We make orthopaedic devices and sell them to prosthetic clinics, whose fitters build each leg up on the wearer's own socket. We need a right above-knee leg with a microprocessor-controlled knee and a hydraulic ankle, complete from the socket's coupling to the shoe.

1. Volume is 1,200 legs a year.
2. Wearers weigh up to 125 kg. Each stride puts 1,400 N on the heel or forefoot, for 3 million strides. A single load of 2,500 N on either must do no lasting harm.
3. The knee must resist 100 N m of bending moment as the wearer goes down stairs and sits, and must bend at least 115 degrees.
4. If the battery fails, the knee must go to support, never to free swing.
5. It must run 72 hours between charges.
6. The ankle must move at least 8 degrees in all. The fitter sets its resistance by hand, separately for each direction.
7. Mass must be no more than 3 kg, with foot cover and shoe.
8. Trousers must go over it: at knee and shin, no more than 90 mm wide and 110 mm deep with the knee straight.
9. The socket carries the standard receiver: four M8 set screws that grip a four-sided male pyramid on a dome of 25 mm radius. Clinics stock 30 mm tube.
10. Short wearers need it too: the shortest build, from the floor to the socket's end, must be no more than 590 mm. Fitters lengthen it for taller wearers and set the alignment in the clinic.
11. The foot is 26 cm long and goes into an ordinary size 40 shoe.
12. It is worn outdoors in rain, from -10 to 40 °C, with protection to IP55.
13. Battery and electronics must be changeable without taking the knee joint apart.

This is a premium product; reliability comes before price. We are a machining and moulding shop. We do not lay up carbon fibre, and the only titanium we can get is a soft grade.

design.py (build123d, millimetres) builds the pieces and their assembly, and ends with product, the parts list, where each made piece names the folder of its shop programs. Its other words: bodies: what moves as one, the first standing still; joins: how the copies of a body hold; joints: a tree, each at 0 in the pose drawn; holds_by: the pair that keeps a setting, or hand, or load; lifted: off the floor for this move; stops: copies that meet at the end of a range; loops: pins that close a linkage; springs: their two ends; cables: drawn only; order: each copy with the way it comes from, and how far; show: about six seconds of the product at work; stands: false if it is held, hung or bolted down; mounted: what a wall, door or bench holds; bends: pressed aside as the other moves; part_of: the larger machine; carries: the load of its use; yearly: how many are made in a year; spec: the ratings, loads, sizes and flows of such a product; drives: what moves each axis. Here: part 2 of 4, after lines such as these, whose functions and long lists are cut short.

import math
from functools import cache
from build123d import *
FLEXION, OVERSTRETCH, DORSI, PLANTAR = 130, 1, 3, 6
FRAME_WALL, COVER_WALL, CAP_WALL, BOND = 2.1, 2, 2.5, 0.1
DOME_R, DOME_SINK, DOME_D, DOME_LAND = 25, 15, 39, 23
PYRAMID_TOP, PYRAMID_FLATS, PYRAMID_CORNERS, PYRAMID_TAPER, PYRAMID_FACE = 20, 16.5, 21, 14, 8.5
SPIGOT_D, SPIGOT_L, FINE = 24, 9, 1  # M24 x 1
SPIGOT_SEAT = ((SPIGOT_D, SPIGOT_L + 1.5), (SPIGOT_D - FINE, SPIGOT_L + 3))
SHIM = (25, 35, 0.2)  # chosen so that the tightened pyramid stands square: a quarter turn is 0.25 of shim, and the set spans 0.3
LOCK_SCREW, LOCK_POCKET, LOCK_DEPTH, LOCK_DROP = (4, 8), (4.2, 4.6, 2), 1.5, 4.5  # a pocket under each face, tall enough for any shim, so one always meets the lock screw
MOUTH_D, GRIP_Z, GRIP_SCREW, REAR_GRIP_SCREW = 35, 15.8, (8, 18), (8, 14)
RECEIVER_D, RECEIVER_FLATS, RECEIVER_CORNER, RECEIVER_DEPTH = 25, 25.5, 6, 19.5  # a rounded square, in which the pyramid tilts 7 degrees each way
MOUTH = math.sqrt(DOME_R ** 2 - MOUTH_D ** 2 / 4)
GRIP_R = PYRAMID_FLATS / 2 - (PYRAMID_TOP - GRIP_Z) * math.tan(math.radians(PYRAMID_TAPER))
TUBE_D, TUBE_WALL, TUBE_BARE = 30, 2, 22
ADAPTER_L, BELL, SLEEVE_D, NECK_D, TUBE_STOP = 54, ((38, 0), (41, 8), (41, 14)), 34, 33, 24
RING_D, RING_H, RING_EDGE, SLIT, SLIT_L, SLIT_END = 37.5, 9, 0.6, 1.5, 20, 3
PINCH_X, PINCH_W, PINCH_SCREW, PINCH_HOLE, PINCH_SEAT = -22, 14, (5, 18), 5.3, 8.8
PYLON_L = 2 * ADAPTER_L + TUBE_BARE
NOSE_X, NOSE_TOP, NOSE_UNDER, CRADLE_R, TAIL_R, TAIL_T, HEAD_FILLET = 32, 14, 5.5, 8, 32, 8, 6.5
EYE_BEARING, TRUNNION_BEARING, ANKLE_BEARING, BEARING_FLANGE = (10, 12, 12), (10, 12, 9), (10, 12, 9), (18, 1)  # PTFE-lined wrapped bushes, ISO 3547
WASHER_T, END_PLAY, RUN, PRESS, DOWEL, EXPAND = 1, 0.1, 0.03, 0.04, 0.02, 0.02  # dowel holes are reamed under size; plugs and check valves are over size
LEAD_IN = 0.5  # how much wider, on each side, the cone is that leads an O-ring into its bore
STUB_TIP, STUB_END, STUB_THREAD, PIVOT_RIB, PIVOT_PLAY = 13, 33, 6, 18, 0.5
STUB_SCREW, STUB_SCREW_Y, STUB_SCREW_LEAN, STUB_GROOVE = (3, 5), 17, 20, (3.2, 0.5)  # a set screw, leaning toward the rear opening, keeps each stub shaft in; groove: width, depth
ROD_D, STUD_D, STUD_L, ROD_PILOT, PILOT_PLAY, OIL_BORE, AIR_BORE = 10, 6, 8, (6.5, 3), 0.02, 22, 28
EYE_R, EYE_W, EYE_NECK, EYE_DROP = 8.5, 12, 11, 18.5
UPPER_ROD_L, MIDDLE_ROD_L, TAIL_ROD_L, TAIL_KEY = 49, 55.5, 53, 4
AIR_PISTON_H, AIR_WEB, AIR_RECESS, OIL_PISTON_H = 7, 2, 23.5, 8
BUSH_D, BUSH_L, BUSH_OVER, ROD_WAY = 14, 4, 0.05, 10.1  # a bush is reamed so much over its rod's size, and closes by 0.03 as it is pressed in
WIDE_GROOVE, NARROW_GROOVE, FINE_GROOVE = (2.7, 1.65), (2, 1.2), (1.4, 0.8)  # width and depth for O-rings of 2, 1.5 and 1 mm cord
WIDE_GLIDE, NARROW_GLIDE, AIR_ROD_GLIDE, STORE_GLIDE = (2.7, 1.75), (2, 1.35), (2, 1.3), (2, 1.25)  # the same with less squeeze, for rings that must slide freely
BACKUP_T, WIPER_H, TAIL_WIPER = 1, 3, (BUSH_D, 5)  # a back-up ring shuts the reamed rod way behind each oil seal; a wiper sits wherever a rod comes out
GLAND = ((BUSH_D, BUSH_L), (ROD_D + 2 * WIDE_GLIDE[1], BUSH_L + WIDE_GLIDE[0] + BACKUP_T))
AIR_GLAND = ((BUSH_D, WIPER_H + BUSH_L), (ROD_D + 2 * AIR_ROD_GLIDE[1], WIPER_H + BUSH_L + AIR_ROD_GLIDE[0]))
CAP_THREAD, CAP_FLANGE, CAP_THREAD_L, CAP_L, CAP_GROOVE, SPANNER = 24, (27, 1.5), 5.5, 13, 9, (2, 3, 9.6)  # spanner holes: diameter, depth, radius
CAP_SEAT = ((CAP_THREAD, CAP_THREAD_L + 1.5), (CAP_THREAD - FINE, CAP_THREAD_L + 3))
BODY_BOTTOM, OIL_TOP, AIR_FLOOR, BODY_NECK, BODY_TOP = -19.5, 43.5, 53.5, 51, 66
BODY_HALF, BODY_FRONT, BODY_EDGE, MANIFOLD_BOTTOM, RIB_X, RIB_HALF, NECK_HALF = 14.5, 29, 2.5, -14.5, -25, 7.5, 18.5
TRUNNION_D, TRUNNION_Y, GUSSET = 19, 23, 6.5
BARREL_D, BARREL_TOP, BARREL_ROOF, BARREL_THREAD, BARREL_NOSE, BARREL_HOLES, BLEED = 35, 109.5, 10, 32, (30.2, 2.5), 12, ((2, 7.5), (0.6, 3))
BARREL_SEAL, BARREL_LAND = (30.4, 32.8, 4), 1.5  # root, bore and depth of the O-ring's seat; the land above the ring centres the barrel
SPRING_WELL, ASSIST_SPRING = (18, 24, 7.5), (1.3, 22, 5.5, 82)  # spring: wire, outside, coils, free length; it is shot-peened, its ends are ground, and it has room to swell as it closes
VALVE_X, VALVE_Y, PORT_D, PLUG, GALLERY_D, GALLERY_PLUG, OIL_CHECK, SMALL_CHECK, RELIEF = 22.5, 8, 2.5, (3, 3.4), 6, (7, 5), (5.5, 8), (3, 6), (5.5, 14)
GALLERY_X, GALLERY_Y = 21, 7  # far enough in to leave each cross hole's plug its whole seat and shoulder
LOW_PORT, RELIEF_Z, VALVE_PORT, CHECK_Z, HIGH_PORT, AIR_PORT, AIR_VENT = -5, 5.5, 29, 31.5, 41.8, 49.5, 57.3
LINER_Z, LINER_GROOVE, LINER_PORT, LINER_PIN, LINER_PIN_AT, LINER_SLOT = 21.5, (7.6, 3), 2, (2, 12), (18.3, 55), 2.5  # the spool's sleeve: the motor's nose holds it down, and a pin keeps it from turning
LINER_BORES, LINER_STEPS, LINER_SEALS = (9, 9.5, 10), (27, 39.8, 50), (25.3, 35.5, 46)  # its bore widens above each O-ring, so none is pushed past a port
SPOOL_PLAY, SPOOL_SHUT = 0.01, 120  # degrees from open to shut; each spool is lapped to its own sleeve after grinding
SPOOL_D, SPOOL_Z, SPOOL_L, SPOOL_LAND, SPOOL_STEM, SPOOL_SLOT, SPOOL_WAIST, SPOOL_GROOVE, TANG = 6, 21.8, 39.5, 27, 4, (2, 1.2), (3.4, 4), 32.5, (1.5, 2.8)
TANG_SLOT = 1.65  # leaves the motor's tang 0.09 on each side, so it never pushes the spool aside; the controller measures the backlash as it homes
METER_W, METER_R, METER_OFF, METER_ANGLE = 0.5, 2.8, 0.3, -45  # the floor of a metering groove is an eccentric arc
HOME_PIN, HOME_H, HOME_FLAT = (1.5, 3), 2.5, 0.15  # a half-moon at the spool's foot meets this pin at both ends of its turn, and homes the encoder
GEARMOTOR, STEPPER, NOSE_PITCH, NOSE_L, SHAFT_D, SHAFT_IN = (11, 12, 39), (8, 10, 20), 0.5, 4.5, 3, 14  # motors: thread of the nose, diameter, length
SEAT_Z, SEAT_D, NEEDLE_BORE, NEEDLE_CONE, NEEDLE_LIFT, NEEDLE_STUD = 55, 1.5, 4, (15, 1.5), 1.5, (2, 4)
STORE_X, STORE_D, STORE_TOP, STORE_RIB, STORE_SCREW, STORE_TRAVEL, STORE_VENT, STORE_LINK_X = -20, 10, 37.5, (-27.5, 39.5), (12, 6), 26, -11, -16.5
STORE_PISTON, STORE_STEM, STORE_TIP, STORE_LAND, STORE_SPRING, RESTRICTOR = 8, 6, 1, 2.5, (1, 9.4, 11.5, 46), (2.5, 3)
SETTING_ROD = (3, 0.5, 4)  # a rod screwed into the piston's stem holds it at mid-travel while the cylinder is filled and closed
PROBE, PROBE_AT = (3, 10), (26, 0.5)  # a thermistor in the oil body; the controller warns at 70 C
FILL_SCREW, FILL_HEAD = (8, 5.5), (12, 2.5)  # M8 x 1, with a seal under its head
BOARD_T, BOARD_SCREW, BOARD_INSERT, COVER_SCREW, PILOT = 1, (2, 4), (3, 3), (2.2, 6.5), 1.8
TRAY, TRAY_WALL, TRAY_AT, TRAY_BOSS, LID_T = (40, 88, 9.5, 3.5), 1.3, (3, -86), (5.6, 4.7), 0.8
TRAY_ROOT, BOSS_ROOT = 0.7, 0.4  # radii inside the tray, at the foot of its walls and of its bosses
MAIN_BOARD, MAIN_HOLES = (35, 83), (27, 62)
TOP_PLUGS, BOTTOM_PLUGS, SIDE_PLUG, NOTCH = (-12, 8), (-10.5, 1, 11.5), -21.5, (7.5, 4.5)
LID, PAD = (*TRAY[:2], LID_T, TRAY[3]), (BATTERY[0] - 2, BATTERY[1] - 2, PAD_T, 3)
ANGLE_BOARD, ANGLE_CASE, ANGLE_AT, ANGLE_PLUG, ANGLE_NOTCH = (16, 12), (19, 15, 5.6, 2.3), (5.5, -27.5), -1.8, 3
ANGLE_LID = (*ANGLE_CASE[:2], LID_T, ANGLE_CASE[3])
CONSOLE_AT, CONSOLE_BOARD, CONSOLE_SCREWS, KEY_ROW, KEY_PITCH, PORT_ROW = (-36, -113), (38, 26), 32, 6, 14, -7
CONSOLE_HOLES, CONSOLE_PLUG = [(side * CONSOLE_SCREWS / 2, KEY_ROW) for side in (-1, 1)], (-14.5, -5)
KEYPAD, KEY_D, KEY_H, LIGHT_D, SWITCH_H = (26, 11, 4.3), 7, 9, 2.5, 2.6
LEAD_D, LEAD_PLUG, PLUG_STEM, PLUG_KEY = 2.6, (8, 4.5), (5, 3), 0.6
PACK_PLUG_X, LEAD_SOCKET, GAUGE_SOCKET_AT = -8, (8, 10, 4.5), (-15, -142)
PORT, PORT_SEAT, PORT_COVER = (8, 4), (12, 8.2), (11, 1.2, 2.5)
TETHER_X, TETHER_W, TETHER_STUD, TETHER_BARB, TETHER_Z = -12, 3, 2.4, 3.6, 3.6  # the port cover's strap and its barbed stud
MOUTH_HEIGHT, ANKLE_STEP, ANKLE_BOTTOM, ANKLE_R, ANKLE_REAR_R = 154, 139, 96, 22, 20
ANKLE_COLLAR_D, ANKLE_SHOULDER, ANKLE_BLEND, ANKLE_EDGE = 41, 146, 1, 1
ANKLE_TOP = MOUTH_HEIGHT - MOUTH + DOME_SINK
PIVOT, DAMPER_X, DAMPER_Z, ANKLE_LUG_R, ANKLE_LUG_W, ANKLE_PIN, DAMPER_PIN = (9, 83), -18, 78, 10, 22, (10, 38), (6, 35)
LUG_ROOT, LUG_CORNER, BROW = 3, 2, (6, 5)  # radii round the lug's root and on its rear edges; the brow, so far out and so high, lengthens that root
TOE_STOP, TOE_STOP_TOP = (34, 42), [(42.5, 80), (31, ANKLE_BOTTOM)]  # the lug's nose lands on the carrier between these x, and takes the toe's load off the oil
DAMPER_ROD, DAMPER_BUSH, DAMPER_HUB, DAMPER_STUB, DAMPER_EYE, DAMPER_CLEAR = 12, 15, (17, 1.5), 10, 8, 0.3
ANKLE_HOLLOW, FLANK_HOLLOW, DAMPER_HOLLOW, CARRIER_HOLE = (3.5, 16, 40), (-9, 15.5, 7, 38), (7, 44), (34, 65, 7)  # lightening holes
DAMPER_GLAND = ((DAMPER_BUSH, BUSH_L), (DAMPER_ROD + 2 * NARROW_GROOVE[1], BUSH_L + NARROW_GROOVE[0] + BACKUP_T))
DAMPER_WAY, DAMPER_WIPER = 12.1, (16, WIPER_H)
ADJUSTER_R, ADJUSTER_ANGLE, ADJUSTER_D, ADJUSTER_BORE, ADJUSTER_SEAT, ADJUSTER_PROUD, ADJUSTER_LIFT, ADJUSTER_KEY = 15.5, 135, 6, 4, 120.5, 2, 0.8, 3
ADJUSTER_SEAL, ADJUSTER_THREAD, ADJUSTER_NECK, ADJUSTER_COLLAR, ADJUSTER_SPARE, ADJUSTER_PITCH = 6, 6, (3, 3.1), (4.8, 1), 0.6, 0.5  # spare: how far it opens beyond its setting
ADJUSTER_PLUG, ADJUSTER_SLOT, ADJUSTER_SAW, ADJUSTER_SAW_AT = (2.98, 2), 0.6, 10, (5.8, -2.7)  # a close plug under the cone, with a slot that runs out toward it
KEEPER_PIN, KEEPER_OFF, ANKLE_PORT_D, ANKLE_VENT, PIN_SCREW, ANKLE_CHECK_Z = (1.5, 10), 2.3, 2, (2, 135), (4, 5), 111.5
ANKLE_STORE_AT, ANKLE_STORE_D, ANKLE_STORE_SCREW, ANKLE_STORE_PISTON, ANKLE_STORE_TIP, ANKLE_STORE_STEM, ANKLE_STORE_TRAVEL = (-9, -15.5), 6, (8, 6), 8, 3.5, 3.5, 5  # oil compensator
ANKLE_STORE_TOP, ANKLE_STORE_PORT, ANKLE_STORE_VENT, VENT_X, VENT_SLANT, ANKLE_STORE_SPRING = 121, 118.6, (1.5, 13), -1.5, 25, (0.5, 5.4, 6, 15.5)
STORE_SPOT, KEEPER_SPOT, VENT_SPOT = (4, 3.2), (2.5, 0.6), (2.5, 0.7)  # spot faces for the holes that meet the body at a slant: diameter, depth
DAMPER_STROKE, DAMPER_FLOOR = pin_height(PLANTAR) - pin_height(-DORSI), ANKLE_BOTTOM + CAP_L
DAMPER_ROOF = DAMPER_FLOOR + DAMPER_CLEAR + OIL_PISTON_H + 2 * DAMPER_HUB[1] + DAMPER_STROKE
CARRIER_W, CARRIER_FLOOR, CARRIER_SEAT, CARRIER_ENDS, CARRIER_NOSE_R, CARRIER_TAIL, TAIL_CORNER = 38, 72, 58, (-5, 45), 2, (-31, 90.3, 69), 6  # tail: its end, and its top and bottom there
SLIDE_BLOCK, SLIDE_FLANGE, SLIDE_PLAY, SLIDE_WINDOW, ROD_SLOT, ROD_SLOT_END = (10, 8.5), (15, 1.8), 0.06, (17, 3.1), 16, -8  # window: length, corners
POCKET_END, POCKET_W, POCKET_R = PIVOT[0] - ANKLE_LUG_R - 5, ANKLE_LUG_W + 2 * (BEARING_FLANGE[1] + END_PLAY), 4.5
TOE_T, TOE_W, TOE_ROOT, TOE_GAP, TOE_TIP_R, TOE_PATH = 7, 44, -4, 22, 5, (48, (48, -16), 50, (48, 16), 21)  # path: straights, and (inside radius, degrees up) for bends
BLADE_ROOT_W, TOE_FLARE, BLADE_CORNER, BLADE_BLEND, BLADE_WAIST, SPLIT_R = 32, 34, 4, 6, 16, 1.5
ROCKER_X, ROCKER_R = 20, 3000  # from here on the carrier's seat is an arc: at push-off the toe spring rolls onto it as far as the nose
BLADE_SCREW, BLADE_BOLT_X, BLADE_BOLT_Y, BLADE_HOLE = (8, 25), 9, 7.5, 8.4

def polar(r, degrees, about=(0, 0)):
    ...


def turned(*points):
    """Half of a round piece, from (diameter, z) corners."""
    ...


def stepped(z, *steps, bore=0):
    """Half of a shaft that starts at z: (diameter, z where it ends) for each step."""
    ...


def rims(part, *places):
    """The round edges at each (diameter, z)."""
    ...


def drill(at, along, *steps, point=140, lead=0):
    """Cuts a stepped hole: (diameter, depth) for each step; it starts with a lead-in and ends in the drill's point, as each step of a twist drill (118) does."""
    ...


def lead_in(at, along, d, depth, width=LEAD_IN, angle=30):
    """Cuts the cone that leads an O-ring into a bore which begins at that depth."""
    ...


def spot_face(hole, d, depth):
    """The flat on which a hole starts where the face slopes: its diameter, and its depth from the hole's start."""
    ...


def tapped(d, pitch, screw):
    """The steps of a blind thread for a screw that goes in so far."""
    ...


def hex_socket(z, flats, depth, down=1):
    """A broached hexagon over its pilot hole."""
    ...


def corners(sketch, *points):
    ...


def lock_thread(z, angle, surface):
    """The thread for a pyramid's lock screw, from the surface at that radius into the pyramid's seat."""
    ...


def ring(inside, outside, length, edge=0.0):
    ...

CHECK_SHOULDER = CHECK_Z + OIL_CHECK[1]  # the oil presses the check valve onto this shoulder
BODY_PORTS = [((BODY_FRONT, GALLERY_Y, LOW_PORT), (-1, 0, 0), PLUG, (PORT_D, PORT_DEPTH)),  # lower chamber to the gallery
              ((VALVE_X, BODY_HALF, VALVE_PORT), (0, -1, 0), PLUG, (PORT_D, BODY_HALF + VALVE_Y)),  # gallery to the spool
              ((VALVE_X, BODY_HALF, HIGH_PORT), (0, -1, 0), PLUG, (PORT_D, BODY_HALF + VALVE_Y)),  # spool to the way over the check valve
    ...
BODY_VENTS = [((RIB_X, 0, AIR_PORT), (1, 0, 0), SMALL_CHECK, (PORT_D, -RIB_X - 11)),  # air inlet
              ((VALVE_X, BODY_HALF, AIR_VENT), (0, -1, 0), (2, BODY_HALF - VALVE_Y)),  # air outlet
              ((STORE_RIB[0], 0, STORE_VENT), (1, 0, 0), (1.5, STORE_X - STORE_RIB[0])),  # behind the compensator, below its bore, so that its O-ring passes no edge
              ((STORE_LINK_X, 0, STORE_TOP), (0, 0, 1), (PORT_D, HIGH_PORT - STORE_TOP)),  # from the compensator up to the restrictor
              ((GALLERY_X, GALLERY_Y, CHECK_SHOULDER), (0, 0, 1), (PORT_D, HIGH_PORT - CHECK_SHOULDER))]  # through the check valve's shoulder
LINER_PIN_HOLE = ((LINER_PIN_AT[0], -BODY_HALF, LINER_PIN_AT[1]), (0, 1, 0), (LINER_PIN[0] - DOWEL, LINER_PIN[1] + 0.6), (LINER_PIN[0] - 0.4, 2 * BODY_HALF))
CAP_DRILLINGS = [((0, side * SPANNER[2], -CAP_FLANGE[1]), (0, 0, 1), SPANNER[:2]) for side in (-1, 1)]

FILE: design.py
BARREL_DRILLINGS = [*(((0, side * BARREL_HOLES, BARREL_TOP - BODY_TOP), (0, 0, -1), SPANNER[:2]) for side in (-1, 1)), ((BARREL_HOLES, 0, BARREL_TOP - BODY_TOP), (0, 0, -1), BLEED[0]),
                    ((BARREL_HOLES, 0, BARREL_TOP - BODY_TOP - BLEED[0][1]), (0, 0, -1), BLEED[1])]
MAIN_BORE = (*CAP_SEAT, (OIL_BORE, OIL_TOP - BODY_BOTTOM), *((d, OIL_TOP - BODY_BOTTOM + z) for d, z in GLAND), (ROD_WAY, BODY_TOP - BODY_BOTTOM))
BARREL_SEAT = (BARREL_SEAL[1:], (BARREL_THREAD, BODY_TOP - AIR_FLOOR - 1.5), (BARREL_THREAD - FINE, BODY_TOP - AIR_FLOOR))
TRUNNION_SEAT = (TRUNNION_BEARING[0] - DOWEL, TRUNNION_Y - STUB_TIP)
STUB_SCREW_HOLES = [((x, side * STUB_SCREW_Y, z), tuple(Vector(-x, 0, -z).normalized()), (STUB_SCREW[0], STUB_SCREW[1] + 1)) for x, z in [polar(TRUNNION_D / 2, 90 + STUB_SCREW_LEAN)] for side in (-1, 1)]
GALLERY = (*tapped(FILL_SCREW[0], FINE, FILL_SCREW[1]), (GALLERY_D, CHECK_Z - MANIFOLD_BOTTOM), (OIL_CHECK[0], CHECK_SHOULDER - MANIFOLD_BOTTOM))
RELIEF_BORE = (GALLERY_PLUG, (GALLERY_D, RELIEF_Z - MANIFOLD_BOTTOM), (RELIEF[0], RELIEF_Z + RELIEF[1] - MANIFOLD_BOTTOM), (3.5, LINER_Z + 1 - MANIFOLD_BOTTOM))
STORE_BORE = (*tapped(STORE_SCREW[0], FINE, STORE_SCREW[1]), (STORE_D, STORE_TOP - BODY_BOTTOM))
nose_seat = lambda motor: ((motor[0], NOSE_L + 1.2), (motor[0] - NOSE_PITCH, NOSE_L + 2.4))
SPOOL_BORE = (nose_seat(GEARMOTOR)[0], *((d, BODY_TOP - z) for d, z in zip((GEARMOTOR[0] - NOSE_PITCH, *LINER_BORES[::-1]), (*LINER_STEPS[::-1], LINER_Z))))
NEEDLE_SEAT = (*nose_seat(STEPPER), (NEEDLE_BORE, BODY_TOP - SEAT_Z), (SEAT_D, BODY_TOP - AIR_PORT))
LINER_L = BODY_TOP - NOSE_L - LINER_Z
LINER_BORE = SPOOL_Z + SPOOL_LAND + 0.05 - LINER_Z
# The sleeve's inlets and outlets lie in opposed pairs, each pair in a ring groove, so the oil presses the spool to no side
LINER_HOLES = [*(((0, LINER_BORES[0] / 2, z - LINER_Z), (0, -1, 0), (LINER_PORT, LINER_BORES[0])) for z in (VALVE_PORT, HIGH_PORT))]
LINER_FLAT = LINER_PIN_AT[0] + LINER_PIN[0] / 2 + RUN - VALVE_X
HOME_HOLE = ((LINER_BORES[0] / 2, 0, SPOOL_Z + HOME_H / 2 - LINER_Z), (-1, 0, 0), (HOME_PIN[0] + 0.05, HOME_PIN[1]))


def neck_outline():
    """The oil body from above, where it widens to take the air barrel."""
    with BuildSketch(mode=Mode.PRIVATE) as neck:
        half = [(BODY_FRONT, BODY_HALF - BODY_EDGE), (BODY_FRONT - BODY_EDGE, BODY_HALF), (BODY_HALF, BODY_HALF), (6, NECK_HALF), (-10, NECK_HALF), (RIB_X, RIB_HALF)]
        Polygon(*half, *((x, -y) for x, y in half[::-1]), align=None)
        fillet([v for v in neck.vertices() if RIB_X < v.X <= BODY_HALF], 10)
    return neck.sketch


def make_oil_body():
    with BuildPart() as body:
        with BuildSketch(Plane.XY.offset(BODY_BOTTOM)):
            with Locations(((BODY_FRONT - BODY_HALF) / 2, 0)):
                Rectangle(BODY_FRONT + BODY_HALF, 2 * BODY_HALF)
            with Locations((RIB_X / 2, 0)):
                Rectangle(-RIB_X, 2 * RIB_HALF)
        extrude(amount=BODY_NECK - BODY_BOTTOM)
        with BuildSketch(Plane.XY.offset(BODY_NECK)):
            add(neck_outline())
        extrude(amount=BODY_TOP - BODY_NECK)
        with BuildSketch(Plane.XZ):
            with Locations((-BODY_HALF, BODY_NECK)):
                Rectangle(GUSSET, GUSSET, align=(Align.MAX, Align.MAX))
            with Locations((-BODY_HALF - GUSSET, BODY_NECK - GUSSET)):
                Circle(GUSSET, mode=Mode.SUBTRACT)
        extrude(amount=BODY_HALF, both=True)
        extrude(Pos(0, 0, BODY_BOTTOM) * neck_outline(), BODY_TOP - BODY_BOTTOM, dir=(0, 0, 1), mode=Mode.INTERSECT)
        with Locations((STORE_RIB[0], 0, BODY_BOTTOM)):
            Box(-STORE_RIB[0], 2 * RIB_HALF, STORE_RIB[1] - BODY_BOTTOM, align=(Align.MIN, Align.CENTER, Align.MIN))
        with Locations((BODY_HALF, 0, MANIFOLD_BOTTOM)):
            Box(BODY_FRONT, 4 * BODY_HALF, BODY_FRONT, align=(Align.MIN, Align.CENTER, Align.MAX), mode=Mode.SUBTRACT)
        Cylinder(TRUNNION_D / 2, 2 * TRUNNION_Y, rotation=(90, 0, 0))
        for side in (-1, 1):
            drill((0, side * TRUNNION_Y, 0), (0, -side, 0), TRUNNION_SEAT, point=180, lead=0.4)
        drill((0, 0, BODY_BOTTOM), (0, 0, 1), *MAIN_BORE, lead=0.3)
        lead_in((0, 0, BODY_BOTTOM), (0, 0, 1), OIL_BORE, CAP_SEAT[1][1])
        drill((0, 0, BODY_TOP), (0, 0, -1), *BARREL_SEAT, point=180, lead=LEAD_IN)
        revolve(stepped(AIR_FLOOR - SPRING_WELL[2], (SPRING_WELL[1], AIR_FLOOR), bore=SPRING_WELL[0]), Axis.Z, mode=Mode.SUBTRACT)
        drill((GALLERY_X, GALLERY_Y, MANIFOLD_BOTTOM), (0, 0, 1), *GALLERY, point=180)
        drill((GALLERY_X, -GALLERY_Y, MANIFOLD_BOTTOM), (0, 0, 1), *RELIEF_BORE)
        drill((STORE_X, 0, BODY_BOTTOM), (0, 0, 1), *STORE_BORE, point=180)
        lead_in((STORE_X, 0, BODY_BOTTOM), (0, 0, 1), STORE_D, STORE_BORE[1][1], (STORE_BORE[1][0] - STORE_D) / 2)
        drill((VALVE_X, -VALVE_Y, BODY_TOP), (0, 0, -1), *SPOOL_BORE, point=180)
        for (wider, depth), (d, _) in zip(SPOOL_BORE[1:], SPOOL_BORE[2:]):
            lead_in((VALVE_X, -VALVE_Y, BODY_TOP), (0, 0, -1), d, depth, (wider - d) / 2, 45)
        drill((VALVE_X, VALVE_Y, BODY_TOP), (0, 0, -1), *NEEDLE_SEAT)
        drill((*PROBE_AT, BODY_TOP), (0, 0, -1), (PROBE[0] + BOND, PROBE[1]))
        for hole in (*BODY_PORTS, *BODY_VENTS, LINER_PIN_HOLE, *STUB_SCREW_HOLES):
            drill(*hole, point=118)
    return body.part


def make_air_barrel():
    with BuildPart() as barrel:
        top, foot = BARREL_TOP - BODY_TOP, AIR_FLOOR + 0.5 - BODY_TOP
        revolve(stepped(foot, (BARREL_NOSE[0], foot + BARREL_NOSE[1]), (BARREL_THREAD, -BARREL_SEAL[2]), (BARREL_SEAL[0], -BARREL_LAND), (BARREL_SEAL[1] - RUN, 0), (BARREL_D, top)), Axis.Z)
        chamfer(rims(barrel, (BARREL_D, top)), 1)
        chamfer(rims(barrel, (BARREL_THREAD, foot + BARREL_NOSE[1])), 0.6)
        drill((0, 0, foot), (0, 0, 1), (AIR_BORE, top - BARREL_ROOF - foot), point=180, lead=0.5)
        drill((0, 0, top), (0, 0, -1), *AIR_GLAND, (ROD_WAY, BARREL_ROOF), lead=0.3)
        for hole in BARREL_DRILLINGS:
            drill(*hole, point=118)
    return barrel.part


def screw_cap(gland, rod_way, wiper_seat):
    with BuildPart() as cap:
        nose, (width, depth) = OIL_BORE - RUN, WIDE_GROOVE
        revolve(stepped(-CAP_FLANGE[1], (CAP_FLANGE[0], 0), (CAP_THREAD - 1.6, 1.5), (CAP_THREAD, CAP_THREAD_L), (nose, CAP_GROOVE), (OIL_BORE - 2 * depth, CAP_GROOVE + width), (nose, CAP_L)), Axis.Z)
        chamfer(rims(cap, (CAP_THREAD, CAP_THREAD_L)), 0.7)
        chamfer(rims(cap, (nose, CAP_L)), 0.4)
        drill((0, 0, CAP_L), (0, 0, -1), *gland, (rod_way, CAP_L + CAP_FLANGE[1]), lead=0.3)
        drill((0, 0, -CAP_FLANGE[1]), (0, 0, 1), wiper_seat, point=180, lead=0.3)
        for hole in CAP_DRILLINGS:
            drill(*hole, point=118)
    return cap.part


def make_end_cap():
    return screw_cap(GLAND, ROD_WAY, TAIL_WIPER)


def make_guide_bush():
    return ring(ROD_D + BUSH_OVER, BUSH_D + PRESS, BUSH_L, 0.3)


def make_rod_eye():
    with BuildPart() as eye:
        with BuildSketch(Plane.XZ) as outline:
            Circle(EYE_R)
            Rectangle(EYE_NECK, EYE_DROP, align=(Align.CENTER, Align.MAX))
            fillet(corners(outline, (-EYE_NECK / 2, -EYE_R), (EYE_NECK / 2, -EYE_R)), HEAD_FILLET)
        extrude(amount=EYE_W / 2, both=True)
        for side in (-1, 1):
            drill((0, side * EYE_W / 2, 0), (0, -side, 0), (EYE_BEARING[1], EYE_W / 2), lead=0.4)
        drill((0, 0, -EYE_DROP), (0, 0, 1), *tapped(STUD_D, 1, STUD_L), point=180)  # a flat floor leaves a wall under the bush
    return eye.part


# A pilot on the upper and the tail rod passes through its piston into the middle rod, and keeps all five in line
PILOT_D, UPPER_PILOT, TAIL_PILOT = ROD_PILOT[0] - PILOT_PLAY, AIR_WEB + ROD_PILOT[1], OIL_PISTON_H + ROD_PILOT[1]
ROD_SOCKET = ((ROD_PILOT[0], ROD_PILOT[1] + 1), *tapped(STUD_D, 1, ROD_PILOT[1] + STUD_L))


def make_upper_rod():
    with BuildPart() as rod:
        low, high = -UPPER_PILOT - STUD_L, UPPER_ROD_L + STUD_L
        revolve(stepped(low, (STUD_D, -UPPER_PILOT), (PILOT_D, 0), (ROD_D - RUN, UPPER_ROD_L), (STUD_D - 1.3, UPPER_ROD_L + 1.5), (STUD_D, high)), Axis.Z)
        chamfer(rims(rod, (STUD_D, low), (STUD_D, high), (ROD_D - RUN, UPPER_ROD_L)), 0.6)
    return rod.part


def make_middle_rod():
    with BuildPart() as rod:
        revolve(stepped(0, (ROD_D - RUN, MIDDLE_ROD_L)), Axis.Z)
        chamfer(rod.edges().filter_by(GeomType.CIRCLE), 0.5)
        for z, way in ((0, 1), (MIDDLE_ROD_L, -1)):
            drill((0, 0, z), (0, 0, way), *ROD_SOCKET, lead=0.3)
    return rod.part


def make_tail_rod():
    with BuildPart() as rod:
        high = TAIL_PILOT + STUD_L
        revolve(stepped(-TAIL_ROD_L, (ROD_D - RUN, 0), (PILOT_D, TAIL_PILOT), (STUD_D, high)), Axis.Z)
        chamfer(rims(rod, (STUD_D, high), (ROD_D - RUN, -TAIL_ROD_L)), 0.6)
        hex_socket(-TAIL_ROD_L, TAIL_KEY, TAIL_KEY, down=-1)
    return rod.part


def grooved(d, bore, middle, groove):
    """The steps up to and through an O-ring's groove on a piston that runs in that bore."""
    return (d, middle - groove[0] / 2), (bore - 2 * groove[1], middle + groove[0] / 2)


def make_oil_piston():
    with BuildPart() as piston:
        d = OIL_BORE - 0.08
        revolve(stepped(0, *grooved(d, OIL_BORE, OIL_PISTON_H / 2, WIDE_GLIDE), (d, OIL_PISTON_H), bore=ROD_PILOT[0]), Axis.Z)
        chamfer(rims(piston, (d, 0), (d, OIL_PISTON_H)), 0.6)
    return piston.part


def make_air_piston():
    with BuildPart() as piston:
        d = AIR_BORE - 0.2
        revolve(stepped(0, *grooved(d, AIR_BORE, AIR_PISTON_H / 2, NARROW_GLIDE), (d, AIR_PISTON_H)), Axis.Z)
        chamfer(rims(piston, (d, 0), (d, AIR_PISTON_H)), 0.5)
        drill((0, 0, 0), (0, 0, 1), (AIR_RECESS, AIR_PISTON_H - AIR_WEB), (ROD_PILOT[0], AIR_PISTON_H))
    return piston.part


def make_assist_spring():
    return ring(ASSIST_SPRING[1] - 2 * ASSIST_SPRING[0], ASSIST_SPRING[1], ASSIST_FITTED)


def make_valve_sleeve():
    with BuildPart() as sleeve:
        (low, middle, high), (root, width) = (d - RUN for d in LINER_BORES), LINER_GROOVE
        seals = [grooved(d - RUN, d, z - LINER_Z, FINE_GROOVE) for d, z in zip(LINER_BORES, LINER_SEALS)]
        inlet, outlet = (((d, z - LINER_Z - width / 2), (root, z - LINER_Z + width / 2)) for d, z in ((low, VALVE_PORT), (middle, HIGH_PORT)))
        revolve(stepped(0, *seals[0], *inlet, *seals[1], *outlet, *seals[2], (high, LINER_L), bore=SPOOL_STEM), Axis.Z)
        chamfer(rims(sleeve, (low, 0), (high, LINER_L)), 0.3)
        with Locations((LINER_FLAT, 0, LINER_PIN_AT[1] - LINER_Z)):
            Box(high, high, LINER_SLOT, align=(Align.MAX, Align.CENTER, Align.CENTER), mode=Mode.SUBTRACT)
        drill((0, 0, 0), (0, 0, 1), (SPOOL_D, LINER_BORE), point=90)  # its cone leads the stem's O-ring in, and takes the spool's thrust
        for hole in (*LINER_HOLES, HOME_HOLE):
            drill(*hole, point=118)
    return sleeve.part

def make_valve_spool():
    """Two slots lead the oil from the inlets up to the waist. From 40 degrees on it passes only their metering grooves, which run out at 107."""
    with BuildPart() as spool:
        d, stem, waist = SPOOL_D - SPOOL_PLAY, SPOOL_STEM - 0.06, HIGH_PORT - SPOOL_Z
        revolve(stepped(0, (d, waist - SPOOL_WAIST[1] / 2), (SPOOL_WAIST[0], waist + SPOOL_WAIST[1] / 2), (d, SPOOL_LAND), *grooved(stem, SPOOL_STEM, SPOOL_GROOVE, FINE_GROOVE), (stem, SPOOL_L)), Axis.Z)
        revolve(turned((0, SPOOL_LAND), (d, SPOOL_LAND), (0, SPOOL_LAND + d / 2)), Axis.Z)
        chamfer(rims(spool, (d, 0), (stem, SPOOL_L)), 0.3)
        for angle in (0, 180):
            with Locations(Rot(0, 0, angle) * Pos(0, SPOOL_D / 2 - SPOOL_SLOT[1], waist)):
                Box(SPOOL_SLOT[0], SPOOL_D, SPOOL_L, align=(Align.CENTER, Align.MIN, Align.MAX), mode=Mode.SUBTRACT)
            with BuildSketch(Plane.XY.offset(VALVE_PORT - SPOOL_Z).rotated((0, 0, angle))):
                Polygon((0, 0), polar(2 * SPOOL_D, -10), (0, 2 * SPOOL_D), align=None)
                with Locations(polar(METER_OFF, METER_ANGLE)):
                    Circle(METER_R, mode=Mode.SUBTRACT)
            extrude(amount=METER_W / 2, both=True, mode=Mode.SUBTRACT)
        with Locations(Rot(0, 0, -SPOOL_SHUT / 2) * Pos(HOME_FLAT, 0, HOME_H)):
            Box(SPOOL_D, 2 * SPOOL_D, 2 * HOME_H, align=(Align.MIN, Align.CENTER, Align.MAX), mode=Mode.SUBTRACT)
        with Locations((0, 0, SPOOL_L)):
            Box(TANG_SLOT, 2 * SPOOL_D, 2 * TANG[1], mode=Mode.SUBTRACT)
    return spool.part


def make_air_needle():
    with BuildPart() as needle:
        angle, half = NEEDLE_CONE
        spread, (stud, length) = 2 * half * math.tan(math.radians(angle)), NEEDLE_STUD
        revolve(turned((0, -half), (SEAT_D - spread, -half), (SEAT_D + spread, half), (0, half)), Axis.Z)
        revolve(stepped(half, (SEAT_D + spread, NEEDLE_COLLAR - 1.5), (NEEDLE_BORE - 0.2, NEEDLE_COLLAR), (stud - 0.5, NEEDLE_COLLAR + 1), (stud, NEEDLE_COLLAR + length)), Axis.Z)
        chamfer(rims(needle, (stud, NEEDLE_COLLAR + length)), 0.25)
    return needle.part


def store_piston(bore, length, tip, stem, stem_length, groove):
    """Its stem guides the spring and ends its travel; its tip keeps the port open."""
    with BuildPart() as piston:
        d, crown = bore - 0.06, length - tip
        revolve(stepped(-stem_length, (stem, 0), *grooved(d, bore, crown - STORE_LAND, groove), (d, crown), (stem, length)), Axis.Z)
        chamfer(rims(piston, (stem, -stem_length), (d, crown)), 0.3)
    return piston.part


def make_compensator_piston():
    with BuildPart() as piston:
        add(store_piston(STORE_D, STORE_PISTON, STORE_TIP, STORE_STEM, STORE_STEM_L, STORE_GLIDE))
        drill((0, 0, -STORE_STEM_L), (0, 0, 1), *tapped(*SETTING_ROD))
    return piston.part


def make_compensator_spring():
    return ring(STORE_SPRING[1] - 2 * STORE_SPRING[0], STORE_SPRING[1], STORE_FITTED)


def plug_stem(d, length):
    """The keyed stem of a lead's plug, or the room for it, below z = 0."""
    with BuildPart() as stem:
        Cylinder(d / 2, length, align=(Align.CENTER, Align.CENTER, Align.MAX))
        with Locations((d / 2 - PLUG_KEY, 0, 0)):
            Box(d, d, 3 * length, align=(Align.MIN, Align.CENTER, Align.CENTER), mode=Mode.SUBTRACT)
    return stem.part


def with_socket(part, place):
    with BuildPart() as unit:
        add(part)
        add(place * plug_stem(PLUG_STEM[0], PLUG_STEM[1] + 0.2), mode=Mode.SUBTRACT)
    return unit.part


def lead_plug():
    with BuildPart() as plug:
        revolve(stepped(0, LEAD_PLUG), Axis.Z)
        fillet(rims(plug, LEAD_PLUG), 0.8)
        add(plug_stem(PLUG_STEM[0] + PRESS, PLUG_STEM[1]))
    return plug.part


def lead_socket():
    return with_socket(plate(*LEAD_SOCKET, 1), Pos(0, 0, LEAD_SOCKET[2]))


def motor_case(nose, d, length):
    with BuildPart() as case:
        revolve(stepped(-NOSE_L, (nose, 0), (d, length - 7), (d - 0.6, length - 6.5), (d, length)), Axis.Z)
        drill((0, 0, -NOSE_L), (0, 0, 1), (SHAFT_D + 0.1, SHAFT_IN), point=180)
    return with_socket(case.part, Pos(0, 0, length))


def make_gearmotor_shaft():
    with BuildPart() as shaft:
        end = SPOOL_Z + SPOOL_L - BODY_TOP
        revolve(stepped(end - TANG[1] + 0.4, (SHAFT_D, SHAFT_IN - NOSE_L - 0.05)), Axis.Z)
        with Locations(*((side * (TANG[0] - 0.04 + SHAFT_D) / 2, 0, end) for side in (-1, 1))):
            Box(SHAFT_D, SHAFT_D, SHAFT_D, align=(Align.CENTER, Align.CENTER, Align.MAX), mode=Mode.SUBTRACT)
    return shaft.part


def make_stepper_plunger():
    with BuildPart() as plunger:
        revolve(stepped(0, (SHAFT_D, 11)), Axis.Z)
        drill((0, 0, 0), (0, 0, 1), (NEEDLE_STUD[0], NEEDLE_STUD[1] + 1), point=180)
    return plunger.part


# ---- Electronics

def case_outside(length, width, height, corner, root=0):
    with BuildPart() as outside:
        with BuildSketch():
            RectangleRounded(length, width, corner)
        extrude(amount=height, taper=-1)
        if root:
            fillet(outside.edges().group_by(Axis.Z)[0], root)
    return outside.part


def open_case(length, width, height, corner, root=0):
    with BuildPart() as case:
        add(case_outside(length, width, height, corner, root + TRAY_WALL if root else 0))
        with Locations((0, 0, TRAY_WALL)):
            add(case_outside(length - 2 * TRAY_WALL, width - 2 * TRAY_WALL, height, corner - TRAY_WALL, root), mode=Mode.SUBTRACT)
    return case.part


def make_angle_case():
    with BuildPart() as case:
        add(open_case(*ANGLE_CASE))
        with BuildSketch(Plane.XY.offset(ANGLE_CASE[2] - ANGLE_NOTCH)):  # the lead passes this notch in sealant
            with Locations((-ANGLE_CASE[0] / 2, ANGLE_PLUG)):
                Rectangle(2 * ANGLE_NOTCH, ANGLE_NOTCH)
        extrude(amount=ANGLE_CASE[2], taper=-3, mode=Mode.SUBTRACT)
    return case.part


def tray_notches():
    """The leads pass these notches in sealant."""
    with BuildPart() as notches:
        with BuildSketch(Plane.XY.offset(TRAY[2] - NOTCH[1])):
            with Locations(*((x, TRAY[1] / 2) for x in TOP_PLUGS), *((x, -TRAY[1] / 2) for x in BOTTOM_PLUGS), (-TRAY[0] / 2, SIDE_PLUG)):
                Rectangle(NOTCH[0], NOTCH[0])
        extrude(amount=TRAY[2], taper=-3)
    return notches.part


def make_tray():
    with BuildPart() as tray:
        add(open_case(*TRAY, TRAY_ROOT))
        with Locations((0, 0, TRAY_WALL)), GridLocations(*MAIN_HOLES, 2, 2):
            Cone(TRAY_BOSS[0] / 2 + 0.05, TRAY_BOSS[0] / 2, TRAY_BOSS[1] - TRAY_WALL, align=(Align.CENTER, Align.CENTER, Align.MIN))
        fillet(tray.edges(Select.LAST).filter_by(GeomType.CIRCLE).group_by(Axis.Z)[0], BOSS_ROOT)
        with Locations((0, 0, TRAY_BOSS[1])), GridLocations(*MAIN_HOLES, 2, 2):
            Cone(BOARD_INSERT[0] / 2 - 0.035, BOARD_INSERT[0] / 2, BOARD_INSERT[1] + 0.5, align=(Align.CENTER, Align.CENTER, Align.MAX), mode=Mode.SUBTRACT)
        add(tray_notches(), mode=Mode.SUBTRACT)
    return tray.part


def plate(length, width, thickness, corner, holes=()):
    with BuildPart() as piece:
        with BuildSketch():
            RectangleRounded(length, width, corner)
            if holes:
                with Locations(*holes):
                    Circle((BOARD_SCREW[0] + 0.2) / 2, mode=Mode.SUBTRACT)
        extrude(amount=thickness)
    return piece.part


def make_tray_lid():
    return plate(*LID)


def make_angle_lid():
    return plate(*ANGLE_LID)


def make_battery_pad():
    return plate(*PAD)


def make_main_board():
    return plate(*MAIN_BOARD, BOARD_T, 2, MAIN_SCREWS)


def make_console_board():
    return plate(*CONSOLE_BOARD, BOARD_T, 2, CONSOLE_HOLES)


def make_angle_board():
    return plate(*ANGLE_BOARD, BOARD_T, 1)


def keypad_room():
    with BuildPart() as room:
        with BuildSketch():
            RectangleRounded(KEYPAD[0] - 2.4, KEYPAD[1] - 2.4, 1.8)
        extrude(amount=KEYPAD[2] - 0.8, taper=1)
        with Locations(*((side * KEY_PITCH / 2, 0, SWITCH_H) for side in (-1, 1))):
            Cylinder(1.5, 2, align=(Align.CENTER, Align.CENTER, Align.MIN), mode=Mode.SUBTRACT)
    return room.part


def make_keypad():
    with BuildPart() as keypad:
        with BuildSketch():
            RectangleRounded(KEYPAD[0], KEYPAD[1], 3)
        extrude(amount=KEYPAD[2], taper=1)
        with BuildSketch(Plane.XY.offset(KEYPAD[2])):
            with GridLocations(KEY_PITCH, 0, 2, 1):
                Circle(KEY_D / 2)
        extrude(amount=KEY_H - KEYPAD[2], taper=1)
        fillet(keypad.edges().group_by(Axis.Z)[-1], 1)
        with BuildSketch(Plane.XY.offset(KEYPAD[2])):
            Circle(LIGHT_D / 2)
        extrude(amount=KEY_H - KEYPAD[2] - 1.2, taper=1)
        add(keypad_room(), mode=Mode.SUBTRACT)
    return keypad.part


def make_port_cover():
    with BuildPart() as cover:
        d, thickness, plug = PORT_COVER
        with BuildSketch():
            Circle(d / 2)
            with Locations((0, -d / 2)):
                RectangleRounded(5, 5, 1.5)
            Rectangle(-TETHER_X, TETHER_W, align=(Align.MAX, Align.CENTER))
            with Locations((TETHER_X, 0)):
                Circle(TETHER_BARB / 2 + 0.6)
        extrude(amount=thickness)
        revolve(turned((0, 0), (PORT[0] + 1.3, 0), (PORT[0] + 1.2, 0.8 - plug), (PORT[0] - 0.4, -plug), (0, -plug)), Axis.Z)
        catch = TETHER_Z - PORT_SEAT[1]
        stud = turned((0, 0), (TETHER_STUD, 0), (TETHER_STUD, catch), (TETHER_BARB, catch), (TETHER_STUD - 0.6, catch - 1.6), (0, catch - 1.6))
        add(Pos(TETHER_X, 0, 0) * Solid.revolve(stud, 360, Axis.Z))
    return cover.part


# ---- Pylon

def grip_screw(k):
    """A set screw's axis in the adapter: it starts where the tip meets an upright pyramid, and leads outward."""
    return Rot(0, 0, 90 * k) * Pos(GRIP_R, 0, GRIP_Z + DOME_SINK - MOUTH) * Rot(0, 90 + PYRAMID_TAPER, 0)


def adapter_blank():
    with BuildPart() as adapter:
        ring_seat = ADAPTER_L - RING_H
        revolve(turned((RECEIVER_D, 0), *BELL, (SLEEVE_D, TUBE_STOP), (SLEEVE_D, ring_seat), (NECK_D, ring_seat), (NECK_D, ADAPTER_L), (TUBE_D, ADAPTER_L), (TUBE_D, TUBE_STOP), (RECEIVER_D, TUBE_STOP)), Axis.Z)
        chamfer(rims(adapter, (TUBE_D, ADAPTER_L), (NECK_D, ADAPTER_L)), 0.4)
        with Locations((0, 0, -MOUTH)):
            Sphere(DOME_R, mode=Mode.SUBTRACT)
    return adapter.part


def make_tube_adapter():
    with BuildPart() as adapter:
        add(adapter_blank())
        with BuildSketch():
            RectangleRounded(RECEIVER_FLATS, RECEIVER_FLATS, RECEIVER_CORNER)
        extrude(amount=RECEIVER_DEPTH, mode=Mode.SUBTRACT)
        for k in range(4):
            drill(grip_screw(k).position, Plane(grip_screw(k)).z_dir, (GRIP_SCREW[0], GRIP_SCREW[1]))
        with BuildSketch(Plane.YZ):
            with Locations((0, ADAPTER_L)):
                Rectangle(SLIT, 2 * SLIT_L)
            with Locations((0, ADAPTER_L - SLIT_L)):
                Circle(SLIT_END / 2)
        extrude(amount=-SLEEVE_D, mode=Mode.SUBTRACT)
    return adapter.part


def clamp_casting(bore):
    with BuildPart() as casting:
        with BuildSketch() as outline:
            Circle(RING_D / 2)
            Rectangle(RING_H / 2 - PINCH_X, PINCH_W, align=(Align.MAX, Align.CENTER))
            fillet(corners(outline, (-RING_D / 2, PINCH_W / 2), (-RING_D / 2, -PINCH_W / 2)), 2)
        extrude(amount=RING_H / 2, both=True)
        fillet(casting.edges().filter_by(Plane.XY).filter_by(GeomType.CIRCLE) + casting.edges().filter_by(Axis.X), RING_EDGE)
        with BuildSketch(Plane.XZ):
            with Locations((PINCH_X, 0)):
                Rectangle(RING_H, 2 * RING_H, align=(Align.MAX, Align.CENTER))
                Circle(RING_H / 2, mode=Mode.SUBTRACT)
        extrude(amount=PINCH_W, both=True, mode=Mode.SUBTRACT)
        Hole(bore / 2)
    return casting.part


def make_clamp_ring():
    with BuildPart() as clamp:
        add(clamp_casting(NECK_D))
        drill((PINCH_X, -PINCH_W / 2 - 2, 0), (0, 1, 0), (PINCH_SEAT, 2), point=180)
        Box(RING_D, SLIT, RING_H, align=(Align.MAX, Align.CENTER, Align.CENTER), mode=Mode.SUBTRACT)
        drill((PINCH_X, -PINCH_W / 2, 0), (0, 1, 0), (PINCH_HOLE, PINCH_W / 2), (PINCH_SCREW[0], PINCH_W + 1))
    return clamp.part


def make_pylon_tube():
    return ring(TUBE_D - 2 * TUBE_WALL, TUBE_D, PYLON_L - 2 * TUBE_STOP)


# ---- Ankle and foot

def ankle_outline(sides=0.0, ends=0.0):
    """The ankle body from above, or an outline so much wider and longer."""
    front, rear = ends - sides, DAMPER_X - ends + sides
    lean = math.degrees(math.acos((ANKLE_REAR_R - ANKLE_R) / (front - rear)))
    a, b, c = (polar(ANKLE_R + sides, t, (front, 0)) for t in (-lean, 0, lean))
    d, e, f = (polar(ANKLE_REAR_R + sides, t, (rear, 0)) for t in (lean, 180, -lean))
    return Face(Wire([Edge.make_three_point_arc(a, b, c), Edge.make_line(c, d), Edge.make_three_point_arc(d, e, f), Edge.make_line(f, a)]))


def brow_outline(out=0.0):
    with BuildSketch(mode=Mode.PRIVATE) as plan:
        add(ankle_outline(out, out))
        with Locations((BROW[0] / 2, 0)):
            SlotCenterToCenter(BROW[0], 2 * (ANKLE_R + out))
    return plan.sketch


# One needle for each direction, each over a check valve, and the cross holes that join them to both chambers
ADJUSTERS = [polar(ADJUSTER_R, side * ADJUSTER_ANGLE, (DAMPER_X, 0)) for side in (-1, 1)]
ADJUSTER_HOLE = ((ADJUSTER_D, 6.5), (ADJUSTER_D - ADJUSTER_PITCH, 9), (ADJUSTER_BORE, ANKLE_STEP - ADJUSTER_SEAT), (SMALL_CHECK[0], ANKLE_STEP - DAMPER_FLOOR - 1))
ANKLE_PLUG = (PLUG[0], 1.8)
ANKLE_PORTS = [((*polar(ANKLE_REAR_R, side * ADJUSTER_ANGLE, (DAMPER_X, 0)), z - ANKLE_BOTTOM), (*polar(-1, side * ADJUSTER_ANGLE), 0), ANKLE_PLUG, (ANKLE_PORT_D, 10))
               for side in (-1, 1) for z in (DAMPER_FLOOR + 1.2, DAMPER_ROOF - 1.2)]
# The outer check valve passes downward, so the oil between it and its needle is never under working pressure; the compensator is joined there
STORE_WAY = (Vector(ANKLE_STORE_AT) - Vector(ADJUSTERS[0])).normalized()
STORE_MOUTH = Vector(*ADJUSTERS[0], ANKLE_STORE_PORT - ANKLE_BOTTOM) - 8 * STORE_WAY
ANKLE_STORE_WAY = (tuple(STORE_MOUTH), tuple(STORE_WAY), (PLUG[0], 5), (ANKLE_PORT_D, 8 + math.dist(ANKLE_STORE_AT, ADJUSTERS[0]) - 1))
ANKLE_STORE_BORE = (*tapped(ANKLE_STORE_SCREW[0], 1.25, ANKLE_STORE_SCREW[1]), (ANKLE_STORE_D, ANKLE_STORE_TOP - ANKLE_BOTTOM))
DAMPER_BORE = (*CAP_SEAT, (OIL_BORE, DAMPER_ROOF - ANKLE_BOTTOM), (DAMPER_ROD, ANKLE_STEP - ANKLE_BOTTOM - 3))
ANKLE_BREATHERS = [((DAMPER_X - ANKLE_REAR_R, 0, ANKLE_VENT[1] - ANKLE_BOTTOM), (1, 0, 0), (ANKLE_VENT[0], ANKLE_REAR_R - 4)),  # over the piston's stub
                   ((VENT_X, ANKLE_STORE_AT[1], 0), (-math.sin(math.radians(VENT_SLANT)), 0, math.cos(math.radians(VENT_SLANT))), ANKLE_STORE_VENT)]  # under the compensator, from below
ANKLE_LOCK = lock_thread(ANKLE_TOP + SHIM[2] - LOCK_DROP - ANKLE_BOTTOM, -90, ANKLE_R)
# A pin beside each needle's neck stops it 2.8 turns from shut, with its O-ring still in the bore
ADJUSTER_TOP = ANKLE_STEP + ADJUSTER_PROUD - ADJUSTER_SEAT - ADJUSTER_LIFT
COLLAR_TOP = ADJUSTER_TOP - ADJUSTER_THREAD - ADJUSTER_NECK[1]
KEEPER_Z = ADJUSTER_SEAT + ADJUSTER_LIFT + COLLAR_TOP + ADJUSTER_SPARE + KEEPER_PIN[0] / 2 - ANKLE_BOTTOM
KEEPER_HOLES = [((x - 0.7 * KEEPER_PIN[1], y - math.copysign(KEEPER_OFF, y), KEEPER_Z), (1, 0, 0), (KEEPER_PIN[0] - DOWEL, KEEPER_PIN[1] + 0.6)) for x, y in ADJUSTERS]
ANKLE_SPOTS = [spot_face(ANKLE_STORE_WAY, *STORE_SPOT), spot_face(ANKLE_BREATHERS[1], *VENT_SPOT), *(spot_face(hole, *KEEPER_SPOT) for hole in KEEPER_HOLES)]


def lug_outline():
    """The corners of the ankle's lug ahead of its round, from under the pivot: the pad that meets the carrier's floor, then the nose."""
    pad = [polar(x - PIVOT[0], DORSI, polar(PIVOT[1] - CARRIER_FLOOR, DORSI - 90, PIVOT)) for x in TOE_STOP]
    return [(x, z - ANKLE_BOTTOM) for x, z in ((PIVOT[0], PIVOT[1] - ANKLE_LUG_R), *pad, *TOE_STOP_TOP)]


def lug_plan():
    """The lug from below, drawn on past its nose."""
    with BuildSketch(mode=Mode.PRIVATE) as plan:
        with Locations((PIVOT[0] - ANKLE_LUG_R, 0)):
            RectangleRounded(TOE_STOP[1] + 6, ANKLE_LUG_W, LUG_CORNER, align=(Align.MIN, Align.CENTER))
    return plan.sketch


def lug_room():
    """The lug's flanks and rear face, with the radius that joins them to the body."""
    with BuildPart() as room:
        Box(8 * ANKLE_R, 4 * ANKLE_R, 1, align=(Align.CENTER, Align.CENTER, Align.MIN))
        extrude(lug_plan(), -2 * ANKLE_R)
        fillet(room.faces().filter_by(Plane.XY).sort_by(Axis.Z)[1].inner_wires()[0].edges(), LUG_ROOT)
    return room.part


def make_ankle_body():
    with BuildPart() as body:
        step, top, pivot = ANKLE_STEP - ANKLE_BOTTOM, ANKLE_TOP - ANKLE_BOTTOM, PIVOT[1] - ANKLE_BOTTOM
        with BuildSketch(Plane.XZ):
            with Locations((PIVOT[0], pivot)):
                Circle(ANKLE_LUG_R)
            rear = PIVOT[0] - ANKLE_LUG_R
            Polygon(*lug_outline(), (rear - 2 * LUG_ROOT, 0), (rear - 2 * LUG_ROOT, pivot), (PIVOT[0], pivot), align=None)
        extrude(amount=ANKLE_R, both=True)
        add(lug_room(), mode=Mode.INTERSECT)
        with BuildSketch():
            Rectangle(4 * ANKLE_R, 2 * ANKLE_R)
            add(brow_outline(), mode=Mode.SUBTRACT)
        extrude(amount=-0.5, mode=Mode.SUBTRACT)
        extrude(brow_outline(), BROW[1], dir=(0, 0, 1))
        extrude(ankle_outline(), step, dir=(0, 0, 1))
        fillet(body.edges().group_by(Axis.Z)[-1], ANKLE_BLEND)
        Cylinder(ANKLE_R, ANKLE_SHOULDER - ANKLE_BOTTOM, align=(Align.CENTER, Align.CENTER, Align.MIN))
        fillet(body.edges().group_by(Axis.Z)[-1], ANKLE_BLEND)
        Cylinder(ANKLE_COLLAR_D / 2, top, align=(Align.CENTER, Align.CENTER, Align.MIN))
        chamfer(body.edges().group_by(Axis.Z)[-1], ANKLE_EDGE)
        for side in (-1, 1):
            drill((PIVOT[0], side * ANKLE_LUG_W / 2, pivot), (0, -side, 0), (ANKLE_BEARING[1], ANKLE_LUG_W / 2), lead=0.5)
        drill((0, 0, top), (0, 0, -1), *SPIGOT_SEAT, point=180, lead=0.3)
        drill((ANKLE_HOLLOW[0], 0, top), (0, 0, -1), ANKLE_HOLLOW[1:])
        drill((*FLANK_HOLLOW[:2], 0), (0, 0, 1), FLANK_HOLLOW[2:])
        drill((DAMPER_X, 0, 0), (0, 0, 1), *DAMPER_BORE, point=180, lead=0.3)
        for (_, depth), (d, _) in zip(DAMPER_BORE[1:], DAMPER_BORE[2:]):
            lead_in((DAMPER_X, 0, 0), (0, 0, 1), d, depth)
        drill((*ANKLE_STORE_AT, 0), (0, 0, 1), *ANKLE_STORE_BORE, point=180)
        lead_in((*ANKLE_STORE_AT, 0), (0, 0, 1), ANKLE_STORE_D, ANKLE_STORE_BORE[1][1], (ANKLE_STORE_BORE[1][0] - ANKLE_STORE_D) / 2, 45)
        for x, y in ADJUSTERS:
            drill((x, y, step), (0, 0, -1), *ADJUSTER_HOLE)
            lead_in((x, y, step), (0, 0, -1), ADJUSTER_BORE, ADJUSTER_HOLE[1][1], (ADJUSTER_HOLE[1][0] - ADJUSTER_BORE) / 2, 45)
        for spot in ANKLE_SPOTS:
            drill(*spot, point=180)
        for hole in (*ANKLE_PORTS, ANKLE_STORE_WAY, *ANKLE_BREATHERS, *KEEPER_HOLES, ANKLE_LOCK):
            drill(*hole, point=118)
    return body.part


def make_ankle_cap():
    return screw_cap(DAMPER_GLAND, DAMPER_WAY, DAMPER_WIPER)


def make_ankle_bush():
    return ring(DAMPER_ROD + BUSH_OVER, DAMPER_BUSH + PRESS, BUSH_L, 0.3)


def make_ankle_piston():
    with BuildPart() as piston:
        rod, d, (hub, rise) = DAMPER_ROD - RUN, OIL_BORE - 0.08, DAMPER_HUB
        low, high = DAMPER_NECK + rise, DAMPER_NECK + rise + OIL_PISTON_H
        revolve(stepped(-DAMPER_EYE, (rod, DAMPER_NECK), (hub, low), *grooved(d, OIL_BORE, (low + high) / 2, WIDE_GROOVE), (d, high), (hub, high + rise),
                        *grooved(rod, DAMPER_ROD, DAMPER_END - 3, NARROW_GROOVE), (rod, DAMPER_END)), Axis.Z)
        chamfer(rims(piston, (rod, -DAMPER_EYE), (rod, DAMPER_END), (d, low), (d, high)), 0.5)
        drill((0, 0, DAMPER_END), (0, 0, -1), DAMPER_HOLLOW)
        Cylinder((DAMPER_PIN[0] - DOWEL) / 2, 2 * DAMPER_ROD, rotation=(90, 0, 0), mode=Mode.SUBTRACT)
    return piston.part


def make_slide_block():
    with BuildPart() as block:
        revolve(stepped(-SLIDE_FLANGE[1], (SLIDE_FLANGE[0], 0)), Axis.Z)
        Box(SLIDE_BLOCK[0] - SLIDE_PLAY, SLIDE_BLOCK[0] - SLIDE_PLAY, SLIDE_BLOCK[1], align=(Align.CENTER, Align.CENTER, Align.MIN))
        drill((0, 0, SLIDE_BLOCK[1]), (0, 0, -1), (DAMPER_PIN[0] + RUN, sum(SLIDE_BLOCK)), lead=0.3)
    return block.part


def make_ankle_store_piston():
    return store_piston(ANKLE_STORE_D, ANKLE_STORE_PISTON, ANKLE_STORE_TIP, ANKLE_STORE_STEM, ANKLE_STORE_FITTED - ANKLE_STORE_TRAVEL / 2, NARROW_GROOVE)


def make_ankle_store_spring():
    return ring(ANKLE_STORE_SPRING[1] - 2 * ANKLE_STORE_SPRING[0], ANKLE_STORE_SPRING[1], ANKLE_STORE_FITTED)


def make_ankle_valve():
    """The oil passes only the slot, 0.18 mm2 as set: a heel strike meets 19 N m, and a good turn takes that from 30 to 9."""
    with BuildPart() as valve:
        top, d, seat, (tip, length) = ADJUSTER_TOP, ADJUSTER_BORE - 0.06, SMALL_CHECK[0], ADJUSTER_PLUG
        revolve(turned((0, -length), (tip - 0.3, -length), (tip, 0.15 - length), (tip, (tip - seat) / 2), (seat + 0.4, 0.2), (0, 0.2)), Axis.Z)
        revolve(stepped(0.2, (seat + 0.4, 4), *grooved(d, ADJUSTER_BORE, ADJUSTER_SEAL, FINE_GROOVE), (d, COLLAR_TOP - ADJUSTER_COLLAR[1]), (ADJUSTER_COLLAR[0], COLLAR_TOP),
                        (ADJUSTER_NECK[0], top - ADJUSTER_THREAD), (ADJUSTER_D, top)), Axis.Z)
        chamfer(rims(valve, (ADJUSTER_D, top - ADJUSTER_THREAD), (ADJUSTER_D, top)), 0.4)
        hex_socket(top, ADJUSTER_KEY, ADJUSTER_KEY)
        with BuildSketch(Plane.XZ):
            with Locations(ADJUSTER_SAW_AT):
                Circle(ADJUSTER_SAW / 2)
        extrude(amount=ADJUSTER_SLOT / 2, both=True, mode=Mode.SUBTRACT)
    return valve.part


def make_ankle_plug():
    return slug(ANKLE_PLUG[0] + PRESS, ANKLE_PLUG[1])


def make_ankle_pin():
    return ring(0, ANKLE_PIN[0] - RUN, ANKLE_PIN[1], 0.8)


CARRIER_THREADS = [((BLADE_BOLT_X, side * BLADE_BOLT_Y, CARRIER_SEAT), (0, 0, 1), (BLADE_SCREW[0], CARRIER_FLOOR - CARRIER_SEAT + 2.5)) for side in (-1, 1)]
PIN_THREAD = ((PIVOT[0], -(CARRIER_W + POCKET_W) / 4, CARRIER_SEAT), (0, 0, 1), (PIN_SCREW[0] + 0.2, 11), (PIN_SCREW[0], PIVOT[1] - CARRIER_SEAT - 3))  # from below, where the cheek carries least

def make_carrier():
    with BuildPart() as carrier:
        (px, pz), (rear, nose), (end, *heights) = PIVOT, CARRIER_ENDS, CARRIER_TAIL
        root, tail = (px + ANKLE_LUG_R, CARRIER_FLOOR), [(end, z) for z in heights]
        with BuildSketch(Plane.XZ) as outline:
            with BuildLine():
                Polyline(polar(ANKLE_LUG_R, 94, PIVOT), *tail, (rear, CARRIER_SEAT), (ROCKER_X, CARRIER_SEAT))
                rocker = CenterArc((ROCKER_X, CARRIER_SEAT + ROCKER_R), ROCKER_R, -90, math.degrees((nose - ROCKER_X) / ROCKER_R))
                Polyline(rocker @ 1, ((rocker @ 1).X, CARRIER_FLOOR), root, (px + ANKLE_LUG_R, pz))
                CenterArc(PIVOT, ANKLE_LUG_R, 0, 94)
            make_face()
            fillet(corners(outline, root), HEAD_FILLET)
            fillet(corners(outline, *tail), TAIL_CORNER)
            fillet(corners(outline, (nose, CARRIER_SEAT)), CARRIER_NOSE_R)
            with Locations(CARRIER_HOLE[:2]):
                Circle(CARRIER_HOLE[2] / 2, mode=Mode.SUBTRACT)
            with Locations((DAMPER_X, DAMPER_Z)):
                RectangleRounded(SLIDE_WINDOW[0], SLIDE_BLOCK[0], SLIDE_WINDOW[1], mode=Mode.SUBTRACT)
        extrude(amount=CARRIER_W / 2, both=True)
        with BuildSketch(Plane.XY.offset(CARRIER_FLOOR)):
            with Locations((POCKET_END, 0)):
                RectangleRounded(2 * CARRIER_W, POCKET_W, POCKET_R, align=(Align.MIN, Align.CENTER))
            Rectangle(2 * CARRIER_W, ROD_SLOT)
        extrude(amount=CARRIER_W, mode=Mode.SUBTRACT)
        with BuildSketch(Plane.XY.offset(CARRIER_SEAT)):
            with Locations((ROD_SLOT_END, 0)):
                RectangleRounded(CARRIER_W, ROD_SLOT, POCKET_R, align=(Align.MAX, Align.CENTER))
        extrude(amount=CARRIER_W, mode=Mode.SUBTRACT)
        for side in (-1, 1):
            drill((px, side * CARRIER_W / 2, pz), (0, -side, 0), (ANKLE_PIN[0], CARRIER_W / 2), lead=0.4)
        for hole in (*CARRIER_THREADS, PIN_THREAD):
            drill(*hole, point=118)
    return carrier.part


def stations(t, path):
    """Where each step of a leaf spring's path begins, and the last ends: the length in the flat, and the place on the underside."""
    out = [(0, Location())]
    for step in path:
        s, place = out[-1]
        if isinstance(step, tuple):
            radius, turn = step
            centre = radius + t if turn > 0 else -radius
            out.append((s + math.radians(abs(turn)) * (radius + t / 2), place * Pos(0, 0, centre) * Rot(0, -turn, 0) * Pos(0, 0, -centre)))
        else:
            out.append((s + step, place * Pos(step, 0, 0)))
    return out


def toe_pattern():
    """Half of the flat blank, from the root: x, y and the corner's radius. It splits into two toes."""
    _, _, begin, end, _, tip = (s for s, _ in stations(TOE_T, TOE_PATH))
    return [(0, BLADE_ROOT_W / 2, BLADE_CORNER), (TOE_FLARE, TOE_W / 2, BLADE_BLEND), (tip, TOE_W / 2, TOE_TIP_R), (tip, TOE_GAP / 2, TOE_TIP_R), (end - 4, TOE_GAP / 2, BLADE_WAIST), (begin + 10, 0, SPLIT_R)]
